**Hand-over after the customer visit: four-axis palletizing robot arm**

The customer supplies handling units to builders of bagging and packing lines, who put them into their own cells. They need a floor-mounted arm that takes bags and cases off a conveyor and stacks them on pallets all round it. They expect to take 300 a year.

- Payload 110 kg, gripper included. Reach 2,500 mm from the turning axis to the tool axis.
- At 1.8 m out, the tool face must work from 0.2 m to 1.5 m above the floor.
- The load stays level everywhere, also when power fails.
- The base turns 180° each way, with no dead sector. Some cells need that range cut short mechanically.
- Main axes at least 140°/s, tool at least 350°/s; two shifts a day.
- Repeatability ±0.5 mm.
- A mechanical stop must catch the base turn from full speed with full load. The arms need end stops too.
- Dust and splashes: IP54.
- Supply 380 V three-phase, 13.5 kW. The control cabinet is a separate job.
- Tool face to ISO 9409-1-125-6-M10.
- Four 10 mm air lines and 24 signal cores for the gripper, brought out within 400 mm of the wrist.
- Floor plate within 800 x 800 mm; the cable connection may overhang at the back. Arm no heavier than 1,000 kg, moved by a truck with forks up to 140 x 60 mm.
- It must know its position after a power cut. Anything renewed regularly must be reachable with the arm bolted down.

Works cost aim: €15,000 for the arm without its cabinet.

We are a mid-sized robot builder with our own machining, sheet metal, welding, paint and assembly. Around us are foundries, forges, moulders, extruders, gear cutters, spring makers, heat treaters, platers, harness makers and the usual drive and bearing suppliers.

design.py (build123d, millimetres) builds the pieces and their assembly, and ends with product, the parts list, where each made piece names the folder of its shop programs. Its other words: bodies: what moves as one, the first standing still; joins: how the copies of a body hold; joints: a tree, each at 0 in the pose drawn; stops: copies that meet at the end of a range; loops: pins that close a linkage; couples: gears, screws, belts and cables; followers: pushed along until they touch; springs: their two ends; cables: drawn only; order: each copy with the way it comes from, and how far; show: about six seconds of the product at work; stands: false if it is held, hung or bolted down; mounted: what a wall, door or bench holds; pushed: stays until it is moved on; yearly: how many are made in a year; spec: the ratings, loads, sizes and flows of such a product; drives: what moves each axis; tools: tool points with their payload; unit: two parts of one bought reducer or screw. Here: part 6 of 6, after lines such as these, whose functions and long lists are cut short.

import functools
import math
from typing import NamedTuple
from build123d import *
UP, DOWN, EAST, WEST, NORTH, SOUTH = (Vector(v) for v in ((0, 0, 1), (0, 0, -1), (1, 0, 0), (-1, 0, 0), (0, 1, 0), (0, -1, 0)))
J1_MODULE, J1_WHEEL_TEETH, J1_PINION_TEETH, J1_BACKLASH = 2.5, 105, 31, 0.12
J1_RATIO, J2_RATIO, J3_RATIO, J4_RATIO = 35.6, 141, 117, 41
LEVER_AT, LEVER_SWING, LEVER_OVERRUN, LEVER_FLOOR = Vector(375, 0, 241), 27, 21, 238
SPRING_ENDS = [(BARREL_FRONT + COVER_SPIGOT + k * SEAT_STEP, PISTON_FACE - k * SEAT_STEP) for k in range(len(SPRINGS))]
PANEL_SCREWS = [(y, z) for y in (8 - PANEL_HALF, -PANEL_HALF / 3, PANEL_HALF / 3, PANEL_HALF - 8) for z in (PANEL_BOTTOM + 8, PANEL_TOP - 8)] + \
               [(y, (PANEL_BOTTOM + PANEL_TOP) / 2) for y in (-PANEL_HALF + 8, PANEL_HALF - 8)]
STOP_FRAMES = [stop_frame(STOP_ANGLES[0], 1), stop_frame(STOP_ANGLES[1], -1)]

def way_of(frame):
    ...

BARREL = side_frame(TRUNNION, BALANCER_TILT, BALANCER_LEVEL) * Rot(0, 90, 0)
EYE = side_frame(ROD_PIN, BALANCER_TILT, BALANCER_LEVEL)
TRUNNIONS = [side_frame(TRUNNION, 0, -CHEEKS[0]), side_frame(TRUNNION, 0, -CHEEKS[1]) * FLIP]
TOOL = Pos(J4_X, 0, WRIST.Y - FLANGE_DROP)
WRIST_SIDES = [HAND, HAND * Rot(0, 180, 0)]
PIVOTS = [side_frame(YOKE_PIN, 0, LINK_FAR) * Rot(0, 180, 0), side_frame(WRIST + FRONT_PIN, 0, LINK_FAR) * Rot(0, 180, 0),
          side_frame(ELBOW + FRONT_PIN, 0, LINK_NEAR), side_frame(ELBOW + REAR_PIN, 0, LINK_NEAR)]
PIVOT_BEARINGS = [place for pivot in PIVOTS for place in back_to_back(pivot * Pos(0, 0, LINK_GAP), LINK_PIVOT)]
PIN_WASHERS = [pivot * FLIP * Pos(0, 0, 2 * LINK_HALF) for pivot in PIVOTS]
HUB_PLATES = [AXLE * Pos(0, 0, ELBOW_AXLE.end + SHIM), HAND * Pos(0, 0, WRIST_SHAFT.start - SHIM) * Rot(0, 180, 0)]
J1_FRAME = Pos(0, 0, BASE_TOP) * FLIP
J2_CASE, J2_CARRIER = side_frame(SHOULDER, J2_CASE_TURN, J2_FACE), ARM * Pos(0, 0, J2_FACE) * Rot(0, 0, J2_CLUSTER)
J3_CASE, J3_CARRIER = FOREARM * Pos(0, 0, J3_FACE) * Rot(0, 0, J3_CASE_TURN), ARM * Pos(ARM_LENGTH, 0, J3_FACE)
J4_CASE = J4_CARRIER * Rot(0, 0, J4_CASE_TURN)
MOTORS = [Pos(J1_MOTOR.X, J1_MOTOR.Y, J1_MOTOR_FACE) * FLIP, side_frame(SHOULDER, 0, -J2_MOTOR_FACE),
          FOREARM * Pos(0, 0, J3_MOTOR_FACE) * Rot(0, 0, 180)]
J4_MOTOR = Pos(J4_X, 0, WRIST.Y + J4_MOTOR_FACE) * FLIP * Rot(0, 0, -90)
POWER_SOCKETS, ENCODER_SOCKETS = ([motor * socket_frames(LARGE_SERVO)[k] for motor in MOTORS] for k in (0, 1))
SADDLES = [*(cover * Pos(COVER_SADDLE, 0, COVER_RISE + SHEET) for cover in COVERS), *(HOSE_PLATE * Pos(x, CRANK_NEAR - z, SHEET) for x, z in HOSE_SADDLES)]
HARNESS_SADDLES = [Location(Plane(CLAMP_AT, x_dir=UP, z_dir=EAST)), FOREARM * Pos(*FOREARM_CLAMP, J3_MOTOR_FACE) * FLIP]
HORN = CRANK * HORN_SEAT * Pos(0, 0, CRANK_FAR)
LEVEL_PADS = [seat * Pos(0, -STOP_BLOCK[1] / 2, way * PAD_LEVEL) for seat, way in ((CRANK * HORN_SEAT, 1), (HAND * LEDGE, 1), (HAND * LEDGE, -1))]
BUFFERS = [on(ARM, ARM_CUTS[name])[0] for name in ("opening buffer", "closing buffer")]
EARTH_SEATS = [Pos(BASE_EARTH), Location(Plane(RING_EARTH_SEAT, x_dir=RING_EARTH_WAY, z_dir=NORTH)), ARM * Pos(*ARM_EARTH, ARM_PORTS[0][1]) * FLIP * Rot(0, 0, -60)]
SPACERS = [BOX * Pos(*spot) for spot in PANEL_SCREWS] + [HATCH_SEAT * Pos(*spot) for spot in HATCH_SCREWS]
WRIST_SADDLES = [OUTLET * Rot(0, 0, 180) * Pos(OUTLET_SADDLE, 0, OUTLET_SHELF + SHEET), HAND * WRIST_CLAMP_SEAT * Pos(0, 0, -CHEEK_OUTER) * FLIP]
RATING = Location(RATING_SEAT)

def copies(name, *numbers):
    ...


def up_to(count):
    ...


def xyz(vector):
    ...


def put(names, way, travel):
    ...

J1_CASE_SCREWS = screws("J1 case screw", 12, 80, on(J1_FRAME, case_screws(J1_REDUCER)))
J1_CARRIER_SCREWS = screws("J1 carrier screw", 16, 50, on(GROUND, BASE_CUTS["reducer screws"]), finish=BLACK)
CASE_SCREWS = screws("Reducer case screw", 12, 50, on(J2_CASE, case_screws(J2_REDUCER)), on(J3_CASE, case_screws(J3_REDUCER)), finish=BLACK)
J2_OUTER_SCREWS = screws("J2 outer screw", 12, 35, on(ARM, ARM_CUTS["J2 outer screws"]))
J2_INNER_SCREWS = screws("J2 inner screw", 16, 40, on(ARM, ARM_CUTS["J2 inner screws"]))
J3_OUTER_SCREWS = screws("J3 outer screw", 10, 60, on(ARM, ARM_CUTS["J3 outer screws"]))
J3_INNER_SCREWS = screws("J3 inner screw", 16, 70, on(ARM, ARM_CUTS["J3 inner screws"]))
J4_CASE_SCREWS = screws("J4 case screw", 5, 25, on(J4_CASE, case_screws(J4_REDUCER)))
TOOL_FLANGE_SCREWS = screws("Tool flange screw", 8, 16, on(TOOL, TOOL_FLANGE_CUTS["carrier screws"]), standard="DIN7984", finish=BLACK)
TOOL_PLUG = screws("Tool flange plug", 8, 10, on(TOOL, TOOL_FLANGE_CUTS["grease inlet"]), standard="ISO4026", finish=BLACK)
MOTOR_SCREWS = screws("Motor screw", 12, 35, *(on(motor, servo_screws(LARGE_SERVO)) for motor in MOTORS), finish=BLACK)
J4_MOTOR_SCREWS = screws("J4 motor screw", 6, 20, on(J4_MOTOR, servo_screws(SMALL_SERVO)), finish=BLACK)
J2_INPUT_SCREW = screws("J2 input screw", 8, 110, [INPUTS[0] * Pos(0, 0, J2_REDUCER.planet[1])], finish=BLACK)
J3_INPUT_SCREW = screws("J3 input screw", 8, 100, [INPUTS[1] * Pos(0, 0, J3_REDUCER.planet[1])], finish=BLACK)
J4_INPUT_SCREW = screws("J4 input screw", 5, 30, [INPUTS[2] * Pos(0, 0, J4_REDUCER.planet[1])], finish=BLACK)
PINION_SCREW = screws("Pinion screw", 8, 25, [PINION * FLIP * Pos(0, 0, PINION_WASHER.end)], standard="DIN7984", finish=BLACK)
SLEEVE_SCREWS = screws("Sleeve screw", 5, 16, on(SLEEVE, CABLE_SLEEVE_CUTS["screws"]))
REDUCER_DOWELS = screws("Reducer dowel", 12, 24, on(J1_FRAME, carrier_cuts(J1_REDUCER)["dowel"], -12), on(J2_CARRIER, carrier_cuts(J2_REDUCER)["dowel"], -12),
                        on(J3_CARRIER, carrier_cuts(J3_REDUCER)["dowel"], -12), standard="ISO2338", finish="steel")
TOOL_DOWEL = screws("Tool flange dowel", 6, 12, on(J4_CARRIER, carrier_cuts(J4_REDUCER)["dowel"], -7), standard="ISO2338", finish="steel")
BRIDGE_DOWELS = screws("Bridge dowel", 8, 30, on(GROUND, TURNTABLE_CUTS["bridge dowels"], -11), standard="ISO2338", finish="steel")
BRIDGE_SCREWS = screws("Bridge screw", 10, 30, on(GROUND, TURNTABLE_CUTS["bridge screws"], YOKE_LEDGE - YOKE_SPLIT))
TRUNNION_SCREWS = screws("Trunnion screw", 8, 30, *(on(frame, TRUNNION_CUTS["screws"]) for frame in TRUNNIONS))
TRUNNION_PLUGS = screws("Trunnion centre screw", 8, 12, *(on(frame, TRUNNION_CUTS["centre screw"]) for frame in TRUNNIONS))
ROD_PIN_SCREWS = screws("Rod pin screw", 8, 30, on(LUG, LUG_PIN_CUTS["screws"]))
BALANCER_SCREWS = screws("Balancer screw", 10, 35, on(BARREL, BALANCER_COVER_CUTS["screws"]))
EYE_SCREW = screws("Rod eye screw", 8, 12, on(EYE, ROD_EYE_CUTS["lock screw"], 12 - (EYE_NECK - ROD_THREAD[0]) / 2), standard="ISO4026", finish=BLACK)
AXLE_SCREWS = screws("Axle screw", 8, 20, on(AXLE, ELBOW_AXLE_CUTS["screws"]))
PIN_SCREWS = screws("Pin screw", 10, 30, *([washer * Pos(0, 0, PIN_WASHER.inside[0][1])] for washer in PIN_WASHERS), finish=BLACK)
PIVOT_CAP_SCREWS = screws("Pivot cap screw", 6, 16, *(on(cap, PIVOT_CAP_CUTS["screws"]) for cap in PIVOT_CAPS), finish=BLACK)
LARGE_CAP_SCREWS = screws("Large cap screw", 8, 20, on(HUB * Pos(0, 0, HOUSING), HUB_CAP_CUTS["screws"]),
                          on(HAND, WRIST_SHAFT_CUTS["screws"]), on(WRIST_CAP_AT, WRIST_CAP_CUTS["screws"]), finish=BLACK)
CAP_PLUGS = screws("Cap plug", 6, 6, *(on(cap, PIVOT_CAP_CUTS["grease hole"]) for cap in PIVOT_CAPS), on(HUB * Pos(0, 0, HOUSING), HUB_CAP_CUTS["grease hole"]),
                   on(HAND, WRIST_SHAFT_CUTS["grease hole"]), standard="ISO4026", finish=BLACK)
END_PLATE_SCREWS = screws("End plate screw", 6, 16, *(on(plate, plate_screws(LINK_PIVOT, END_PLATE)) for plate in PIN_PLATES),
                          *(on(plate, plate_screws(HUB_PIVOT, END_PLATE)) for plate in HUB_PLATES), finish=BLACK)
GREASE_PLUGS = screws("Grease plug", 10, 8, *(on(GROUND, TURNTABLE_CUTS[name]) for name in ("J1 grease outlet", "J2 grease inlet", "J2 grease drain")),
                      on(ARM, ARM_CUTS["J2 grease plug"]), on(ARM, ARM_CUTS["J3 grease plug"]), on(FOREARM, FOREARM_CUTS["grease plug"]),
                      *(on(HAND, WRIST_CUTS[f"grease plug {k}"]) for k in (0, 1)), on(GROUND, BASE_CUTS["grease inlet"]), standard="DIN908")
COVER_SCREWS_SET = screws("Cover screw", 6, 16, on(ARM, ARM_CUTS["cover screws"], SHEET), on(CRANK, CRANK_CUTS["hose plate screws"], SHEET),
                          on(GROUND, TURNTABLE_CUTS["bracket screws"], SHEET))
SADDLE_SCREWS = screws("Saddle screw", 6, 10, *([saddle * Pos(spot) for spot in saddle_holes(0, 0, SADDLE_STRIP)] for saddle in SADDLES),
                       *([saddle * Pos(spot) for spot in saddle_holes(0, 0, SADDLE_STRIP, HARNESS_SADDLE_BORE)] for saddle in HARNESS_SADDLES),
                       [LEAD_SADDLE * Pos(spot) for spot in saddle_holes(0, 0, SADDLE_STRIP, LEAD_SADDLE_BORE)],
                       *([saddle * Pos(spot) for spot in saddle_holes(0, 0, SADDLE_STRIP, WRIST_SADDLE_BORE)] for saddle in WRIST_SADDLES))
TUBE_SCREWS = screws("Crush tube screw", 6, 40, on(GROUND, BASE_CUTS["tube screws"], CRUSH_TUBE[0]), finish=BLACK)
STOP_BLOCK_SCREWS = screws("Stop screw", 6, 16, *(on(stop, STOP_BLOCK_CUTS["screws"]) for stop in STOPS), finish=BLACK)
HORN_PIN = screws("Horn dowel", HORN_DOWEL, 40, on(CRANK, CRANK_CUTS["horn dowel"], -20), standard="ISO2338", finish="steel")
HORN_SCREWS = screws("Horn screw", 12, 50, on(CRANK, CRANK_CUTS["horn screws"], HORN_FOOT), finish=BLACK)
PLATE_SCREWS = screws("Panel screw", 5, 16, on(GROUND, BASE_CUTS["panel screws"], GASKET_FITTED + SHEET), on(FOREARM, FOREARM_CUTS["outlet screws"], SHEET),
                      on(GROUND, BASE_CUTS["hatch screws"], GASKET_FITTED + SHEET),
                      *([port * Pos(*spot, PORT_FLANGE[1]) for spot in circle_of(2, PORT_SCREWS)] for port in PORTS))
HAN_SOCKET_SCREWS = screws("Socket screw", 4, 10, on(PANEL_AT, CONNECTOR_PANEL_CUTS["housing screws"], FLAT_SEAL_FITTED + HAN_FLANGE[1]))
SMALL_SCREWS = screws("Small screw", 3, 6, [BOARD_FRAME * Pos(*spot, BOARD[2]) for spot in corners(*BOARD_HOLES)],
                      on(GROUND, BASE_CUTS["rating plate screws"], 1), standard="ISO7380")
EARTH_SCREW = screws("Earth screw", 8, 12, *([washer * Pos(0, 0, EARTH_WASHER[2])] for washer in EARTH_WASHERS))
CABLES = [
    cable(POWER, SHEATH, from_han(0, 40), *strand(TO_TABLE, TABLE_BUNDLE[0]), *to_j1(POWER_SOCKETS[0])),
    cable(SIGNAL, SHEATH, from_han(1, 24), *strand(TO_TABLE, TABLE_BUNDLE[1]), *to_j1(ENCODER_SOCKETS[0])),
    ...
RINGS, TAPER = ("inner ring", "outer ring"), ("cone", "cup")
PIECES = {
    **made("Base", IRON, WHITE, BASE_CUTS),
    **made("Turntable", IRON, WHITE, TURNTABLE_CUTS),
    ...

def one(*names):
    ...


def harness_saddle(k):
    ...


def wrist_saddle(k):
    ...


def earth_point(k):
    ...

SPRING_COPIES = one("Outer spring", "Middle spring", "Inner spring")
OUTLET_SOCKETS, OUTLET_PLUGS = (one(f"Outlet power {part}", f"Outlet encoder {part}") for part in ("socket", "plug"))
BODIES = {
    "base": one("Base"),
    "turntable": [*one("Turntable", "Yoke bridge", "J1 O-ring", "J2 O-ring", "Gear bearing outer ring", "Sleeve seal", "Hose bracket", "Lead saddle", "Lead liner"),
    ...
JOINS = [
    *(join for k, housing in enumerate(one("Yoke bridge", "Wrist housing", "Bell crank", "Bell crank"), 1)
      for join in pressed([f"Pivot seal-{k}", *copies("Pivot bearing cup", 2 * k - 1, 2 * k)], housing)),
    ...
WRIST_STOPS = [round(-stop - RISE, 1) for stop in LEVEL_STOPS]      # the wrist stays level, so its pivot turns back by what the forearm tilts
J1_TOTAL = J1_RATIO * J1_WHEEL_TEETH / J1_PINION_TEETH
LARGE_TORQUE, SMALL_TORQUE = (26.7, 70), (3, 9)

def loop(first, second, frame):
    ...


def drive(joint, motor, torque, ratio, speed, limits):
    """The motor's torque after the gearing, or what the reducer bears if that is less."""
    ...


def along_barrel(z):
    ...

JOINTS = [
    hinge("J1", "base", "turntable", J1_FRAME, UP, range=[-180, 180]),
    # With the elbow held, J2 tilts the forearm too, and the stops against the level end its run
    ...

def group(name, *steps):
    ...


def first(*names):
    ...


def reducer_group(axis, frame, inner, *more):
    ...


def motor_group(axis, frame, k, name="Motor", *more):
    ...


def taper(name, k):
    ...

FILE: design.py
def open_pivot(k):
    """Before its link comes: the inner bearing, kept in by the seal."""
    link = -way_of(PIVOTS[k - 1])
    return [put(taper("Pivot bearing", 2 * k - 1), link, 40), put(f"Pivot seal-{k}", link, 20)]


def close_pivot(k):
    cap = way_of(PIVOTS[k - 1])
    return [put(taper("Pivot bearing", 2 * k), cap, 40), put(f"Pivot shim-{k}", cap, 20), put(f"Pivot end plate-{k}", cap, 20), END_PLATE_SCREWS.put(k - 1),
            put(f"Pivot cap-{k}", cap, 20), PIVOT_CAP_SCREWS.put(k - 1), CAP_PLUGS.put(k - 1)]


def link_group(name, *pins):
    return group(name.lower(), first(f"{name}-1"), *(step for k in pins for step in (
        put(f"Link pin-{k}", way_of(PIVOTS[k - 1]), 60), put(f"Pin washer-{k}", way_of(PIN_WASHERS[k - 1]), 15), PIN_SCREWS.put(k - 1))))


def hub_plate_steps(k):
    out = way_of(HUB_PLATES[k - 1])
    return [put(f"Hub shim-{k}", out, 20), put(f"Hub end plate-{k}", out, 20), END_PLATE_SCREWS.put(k + 3)]


def nose_steps(k):
    """On the bench: a bearing of the wrist's pivot, kept in by its seal."""
    out = way_of(WRIST_SIDES[k - 1])
    return [put(taper("Hub bearing", k + 2), out, 45), put(f"Wrist seal-{k}", out, 20)]


def port_steps(k):
    return [put(f"Arm cable seal-{k + 1}", NORTH, 30), put(f"Port flange-{k}", NORTH, 15), PLATE_SCREWS.put(k + 2)]


def harness_saddle_steps(k):
    return [put(harness_saddle(k), way_of(HARNESS_SADDLES[k - 1]), 30), SADDLE_SCREWS.put(k + 3)]


def wrist_saddle_steps(k):
    return [put(wrist_saddle(k), way_of(WRIST_SADDLES[k - 1]), 30), SADDLE_SCREWS.put(k + 6)]


def earth_steps(k):
    return [*(put(name, way_of(EARTH_SEATS[k]), 10) for name in earth_point(k)), EARTH_SCREW.put(k)]


def bulkhead_steps(k, out):
    unions = range(4 * k - 3, 4 * k + 1)
    return [put(copies("Air union", unions), out, 30), put(copies("Air union nut", unions), -out, 30), put(f"User socket-{k}", -out, 35),
            put(f"User socket nut-{k}", out, 30)]


def saddle_steps(*numbers):
    return [step for k in numbers for step in (put(f"Hose saddle-{k}", way_of(SADDLES[k - 1]), 30), SADDLE_SCREWS.put(k - 1))]


REARWARD = way_of(BARREL)
ORDER = [
    first("Base-1"), put("J1 stop lever-1", UP, 40), put("Lever screw-1", UP, 70), put(copies("Crush tube", 1, 2), UP, 40), TUBE_SCREWS.put(),
    reducer_group("J1", J1_FRAME, one("J1 centre gear", "J1 centre bearing"), put(one("Gear bearing inner ring", "Gear bearing outer ring"), UP, 30),
                  REDUCER_DOWELS.put(0)),
    group("turntable", first("Turntable-1"), put("@J1 reducer", DOWN, 120),
          J1_CASE_SCREWS.put(), put("Sleeve O-ring-1", DOWN, 20), put("Cable sleeve-1", DOWN, 230), SLEEVE_SCREWS.put(), put("Sleeve seal-1", UP, 30),
          put("Sleeve guard-1", DOWN, 20), put("Sleeve guard-2", UP, 20),
          *(GREASE_PLUGS.put(k) for k in (0, 1, 2))),
    put("@turntable", UP, 150), J1_CARRIER_SCREWS.put(), GREASE_PLUGS.put(8),
    # shoulder
    reducer_group("J2", J2_CASE, one("J2 input gear")), put("@J2 reducer", SOUTH, 140), CASE_SCREWS.put(0),
    motor_group("J2", MOTORS[1], 2), put("@J2 motor", NORTH, 100), MOTOR_SCREWS.put(1), J2_INPUT_SCREW.put(), REDUCER_DOWELS.put(1),
    *(step for k in (1, 2) for step in (group(f"stop {k}", first(f"Stop block-{k}"), put(f"Stop pad-{k}", -STOP_FRAMES[k - 1].x_dir, 10)),
                                        put(f"@stop {k}", SOUTH, 60), STOP_BLOCK_SCREWS.put(k - 1))),
    *earth_steps(1), *harness_saddle_steps(1), put(one("Lead saddle", "Lead liner"), NORTH, 30), SADDLE_SCREWS.put(6),
    put("Hose bracket-1", SOUTH, 220), COVER_SCREWS_SET.put(2),
    group("lower arm", first("Lower arm-1"), *port_steps(1), *port_steps(2), *earth_steps(2), *(put(f"Elbow buffer-{k}", way_of(BUFFERS[k - 1]), 30) for k in (1, 2))),
    put("@lower arm", SOUTH, 350), J2_OUTER_SCREWS.put(depth=160), J2_INNER_SCREWS.put(depth=160), GREASE_PLUGS.put(3),
    group("rod eye", first("Rod eye-1"), put(one("Eye bearing inner ring", "Eye bearing outer ring"), SOUTH, 40), put("Eye spacer-1", NORTH, 20)),
    group("guide", first("Guide tube-1"), put("Rod bush-1", -REARWARD, 100), put("Rod wiper-1", -REARWARD, 15), put("Rod bush-2", REARWARD, 50)),
    group("balancer", first("Balancer cover-1"), put("@guide", REARWARD, 60), put("Balancer rod-1", REARWARD, 350),
          *(put(name, REARWARD, 420) for name in SPRING_COPIES[::-1]), put("Piston-1", REARWARD, 110), put("Piston nut-1", REARWARD, 35),
          put("Balancer barrel-1", REARWARD, 440), BALANCER_SCREWS.put(), put("@rod eye", -REARWARD, 40), EYE_SCREW.put(),
          *(put([f"Trunnion bearing {ring}-{k}" for ring in RINGS], way_of(TRUNNIONS[k - 1]), 30) for k in (1, 2))),
    put("@balancer", REARWARD, 600),

    *(step for k in (1, 2) for step in (group(f"trunnion {k}", first(f"Trunnion-{k}"), put(f"Trunnion shim-{k}", -way_of(TRUNNIONS[k - 1]), 30)),
                                        put(f"@trunnion {k}", way_of(TRUNNIONS[k - 1]), 60), TRUNNION_SCREWS.put(k - 1), TRUNNION_PLUGS.put(k - 1))),
    put("Rod pin-1", SOUTH, 140), ROD_PIN_SCREWS.put(), put("Breather-1", REARWARD, 25),
    group("bridge", first("Yoke bridge-1"), *open_pivot(1)), BRIDGE_DOWELS.put(), {"put": ["@bridge"], "path": [[0, 0, 100], [400, 0, 60]]}, BRIDGE_SCREWS.put(),
    motor_group("J1", MOTORS[0], 1, "Motor", put("J1 pinion-1", DOWN, 85), put("Pinion washer-1", DOWN, 10), PINION_SCREW.put()),
    put("@J1 motor", UP, 110), MOTOR_SCREWS.put(0),
    # elbow
    reducer_group("J3", J3_CASE, one("J3 input gear")), motor_group("J3", MOTORS[2], 3),
    group("forearm", first("Forearm-1"), put("@J3 reducer", SOUTH, 160), CASE_SCREWS.put(1), put("@J3 motor", NORTH, 100), MOTOR_SCREWS.put(2),
          J3_INPUT_SCREW.put(), REDUCER_DOWELS.put(2), GREASE_PLUGS.put(5), *port_steps(3), *harness_saddle_steps(2), *nose_steps(1), *nose_steps(2)),
    put("@forearm", NORTH, 120), J3_OUTER_SCREWS.put(), J3_INNER_SCREWS.put(), GREASE_PLUGS.put(4), put("Elbow axle-1", SOUTH, 60), AXLE_SCREWS.put(),
    # wrist
    reducer_group("J4", J4_CASE, one("J4 input gear")), motor_group("J4", J4_MOTOR, 1, "J4 motor"),
    group("wrist", first("Wrist housing-1"), put(copies("Stop pad", 4, 5), -LEVEL_PADS[1].x_axis.direction, 30),
          put("@J4 reducer", DOWN, 80), J4_CASE_SCREWS.put(), put("@J4 motor", UP, 400), J4_MOTOR_SCREWS.put(),
          J4_INPUT_SCREW.put(), TOOL_DOWEL.put(), put("Tool flange-1", DOWN, 20), TOOL_FLANGE_SCREWS.put(), TOOL_PLUG.put(), GREASE_PLUGS.put(6), GREASE_PLUGS.put(7),
          *open_pivot(2)),
    put("@wrist", WEST, 160), put("Wrist shaft-1", SOUTH, 210), LARGE_CAP_SCREWS.put(1), put("Wrist spacer-1", NORTH, 65), *hub_plate_steps(2),
    put("Wrist cap-1", NORTH, 20), LARGE_CAP_SCREWS.put(2), CAP_PLUGS.put(5),
    # levelling links
    link_group("Rear link", 1, 4), put("@rear link", SOUTH, 90), *close_pivot(1), link_group("Upper rod", 2, 3), put("@upper rod", SOUTH, 90), *close_pivot(2),
    group("hose plate", first("Hose plate-1"), put(copies("Clinch nut", range(5, 9)), DOWN, 10)),
    group("horn", first("Stop horn-1"), put("Stop pad-3", -HORN.x_axis.direction, 10)),
    group("bell crank", first("Bell crank-1"), *open_pivot(3), *open_pivot(4), put(taper("Hub bearing", 1), NORTH, 45), put("Hub seal-1", NORTH, 20),
          HORN_PIN.put(), put("@horn", NORTH, 30), HORN_SCREWS.put(), put("@hose plate", SOUTH, 30), COVER_SCREWS_SET.put(1), *saddle_steps(3, 4)),
    put("@bell crank", SOUTH, 260), put(taper("Hub bearing", 2), SOUTH, 40), *hub_plate_steps(1), put("Hub cap-1", SOUTH, 20), LARGE_CAP_SCREWS.put(0), CAP_PLUGS.put(4),
    *close_pivot(3), *close_pivot(4),
    # harness and covers
    *(put([f"Power plug-{k}", f"Encoder plug-{k}"], way_of(POWER_SOCKETS[k - 1]), 20) for k in up_to(3)), put(["J4 power plug-1", "Encoder plug-4"], NORTH, 20),
    group("outlet", first("Outlet plate-1"), put(copies("Clinch nut", 9, 10), SOUTH, 10), *bulkhead_steps(2, NORTH), put(OUTLET_SOCKETS, SOUTH, 30),
          put(copies("Outlet socket nut", 1, 2), NORTH, 30)),
    put("@outlet", NORTH, 35), PLATE_SCREWS.put(1), put(OUTLET_PLUGS, NORTH, 20), *wrist_saddle_steps(1), *wrist_saddle_steps(2),
    *(step for k in (1, 2) for step in (group(f"cover {k}", first(f"Arm cover-{k}"), put(copies("Clinch nut", 2 * k - 1, 2 * k), NORTH, 10)), put(f"@cover {k}", SOUTH, 20))),
    COVER_SCREWS_SET.put(0), *saddle_steps(1, 2),
    group("panel", first("Connector panel-1"), put(copies("Socket gasket", 1, 2), EAST, 10),
          *(put([f"Cabinet socket-{k}", *copies("Socket latch", 2 * k - 1, 2 * k)], EAST, 20) for k in (1, 2)), HAN_SOCKET_SCREWS.put(),
          put("User socket seal-1", WEST, 10), put(copies("Air union seal", up_to(4)), EAST, 10), *bulkhead_steps(1, EAST)),
    put(one("Motor cable seal", "Arm cable seal"), EAST, 200), put("Panel gasket-1", EAST, 10), put(copies("Panel spacer", up_to(len(PANEL_SCREWS))), EAST, 10),
    put("@panel", EAST, 40), PLATE_SCREWS.put(0),
    group("hatch", first("Battery hatch-1"), put(copies("Standoff", up_to(4)), NORTH, 12), put("Battery board-1", SOUTH, 20), SMALL_SCREWS.put(0)),
    put("Hatch gasket-1", NORTH, 10), put(copies("Panel spacer", range(len(PANEL_SCREWS) + 1, len(SPACERS) + 1)), NORTH, 10), put("@hatch", NORTH, 40), PLATE_SCREWS.put(2),
    put("Rating plate-1", way_of(RATING), 10), SMALL_SCREWS.put(1), put("Toothed washer-1", UP, 10), put("Earth washer-1", UP, 10), EARTH_SCREW.put(0),
]

product = {
    "name": "Four-axis palletizing robot, 110 kg, 2500 mm",
    "yearly": 300,
    "pieces": PIECES,
    "bodies": BODIES,
    "joins": JOINS,
    "joints": JOINTS,
    "loops": [loop("rear link", "bell crank", PIVOT_BEARINGS[6]), loop("upper rod", "wrist", PIVOT_BEARINGS[2]), loop("balancer rod", "lower arm", EYE)],
    "stops": [{"joint": "J1 stop", "at": way * LEVER_SWING, "between": ["J1 stop lever-1", f"Crush tube-{k}"]} for k, way in ((1, -1), (2, 1))]
    + [{"joint": "wrist pivot", "at": at, "between": ["Forearm-1", f"Stop pad-{k}"]} for k, at in enumerate(WRIST_STOPS, 3)],
    "followers": [{"joint": "J1 stop", "between": one("J1 stop lever", "Turntable"), "pushed": True}],
    "couples": [
        {"follows": "centre gear", "drive": "J1", "ratio": -J1_RATIO, "between": one("J1 centre gear", "J1 eccentric shaft"), "unit": True},
        {"follows": "J1 rotor", "drive": "centre gear", "ratio": -J1_WHEEL_TEETH / J1_PINION_TEETH, "between": one("J1 pinion", "J1 centre gear")},
        *({"follows": f"{axis} rotor", "drive": axis, "ratio": ratio, "between": one(f"{axis} input gear", f"{axis} eccentric shaft"), "unit": True}
          for axis, ratio in (("J2", J2_RATIO), ("J3", J3_RATIO), ("J4", J4_RATIO))),
    ],
    "springs": [{"copy": name, "from": ["barrel", along_barrel(start)], "to": ["balancer rod", along_barrel(end)]}
                for name, (start, end) in zip(SPRING_COPIES, SPRING_ENDS)],
    "drives": [drive("J1", "Motor {}-1", LARGE_TORQUE, J1_TOTAL, 170, (3136, 7840)), drive("J2", "Motor {}-2", LARGE_TORQUE, J2_RATIO, 159, (3136, 7840)),
               drive("J3", "Motor {}-3", LARGE_TORQUE, J3_RATIO, 166, (3724, 9310)), drive("J4", "J4 motor {}-1", SMALL_TORQUE, J4_RATIO, 429, (245, 612))],
    "tools": [{"on": "Tool flange-1", "at": xyz(TOOL.position), "payload_kg": 110}],
    "cables": CABLES,
    "order": ORDER,
    "show": [{"move": {"J1": -40, "J2": 58, "J3": 30}, "seconds": 1.3},
             {"move": {"J2": 82, "J3": 34}, "seconds": 0.7},
             {"move": {"J2": 48, "J3": 32}, "seconds": 0.7},
             {"move": {"J1": 60, "J2": 72, "J3": 66, "J4": 180}, "seconds": 1.5},
             {"move": {"J2": 96, "J3": 70}, "seconds": 0.7},
             {"move": {"J1": 0, "J2": 0, "J3": 0, "J4": 0}, "seconds": 1.6}],
    "stands": False,
    "mounted": ["Base-1"],
    "spec": {"grams": 850000,
             "volts": 380, "watts": 13500, "ip": 54, "mates": [["Tool flange-1", "PCD 125"]],
             "loads": [{"on": "Tool flange-1", "newtons": 1080, "way": [0, 0, -1]}]},
}
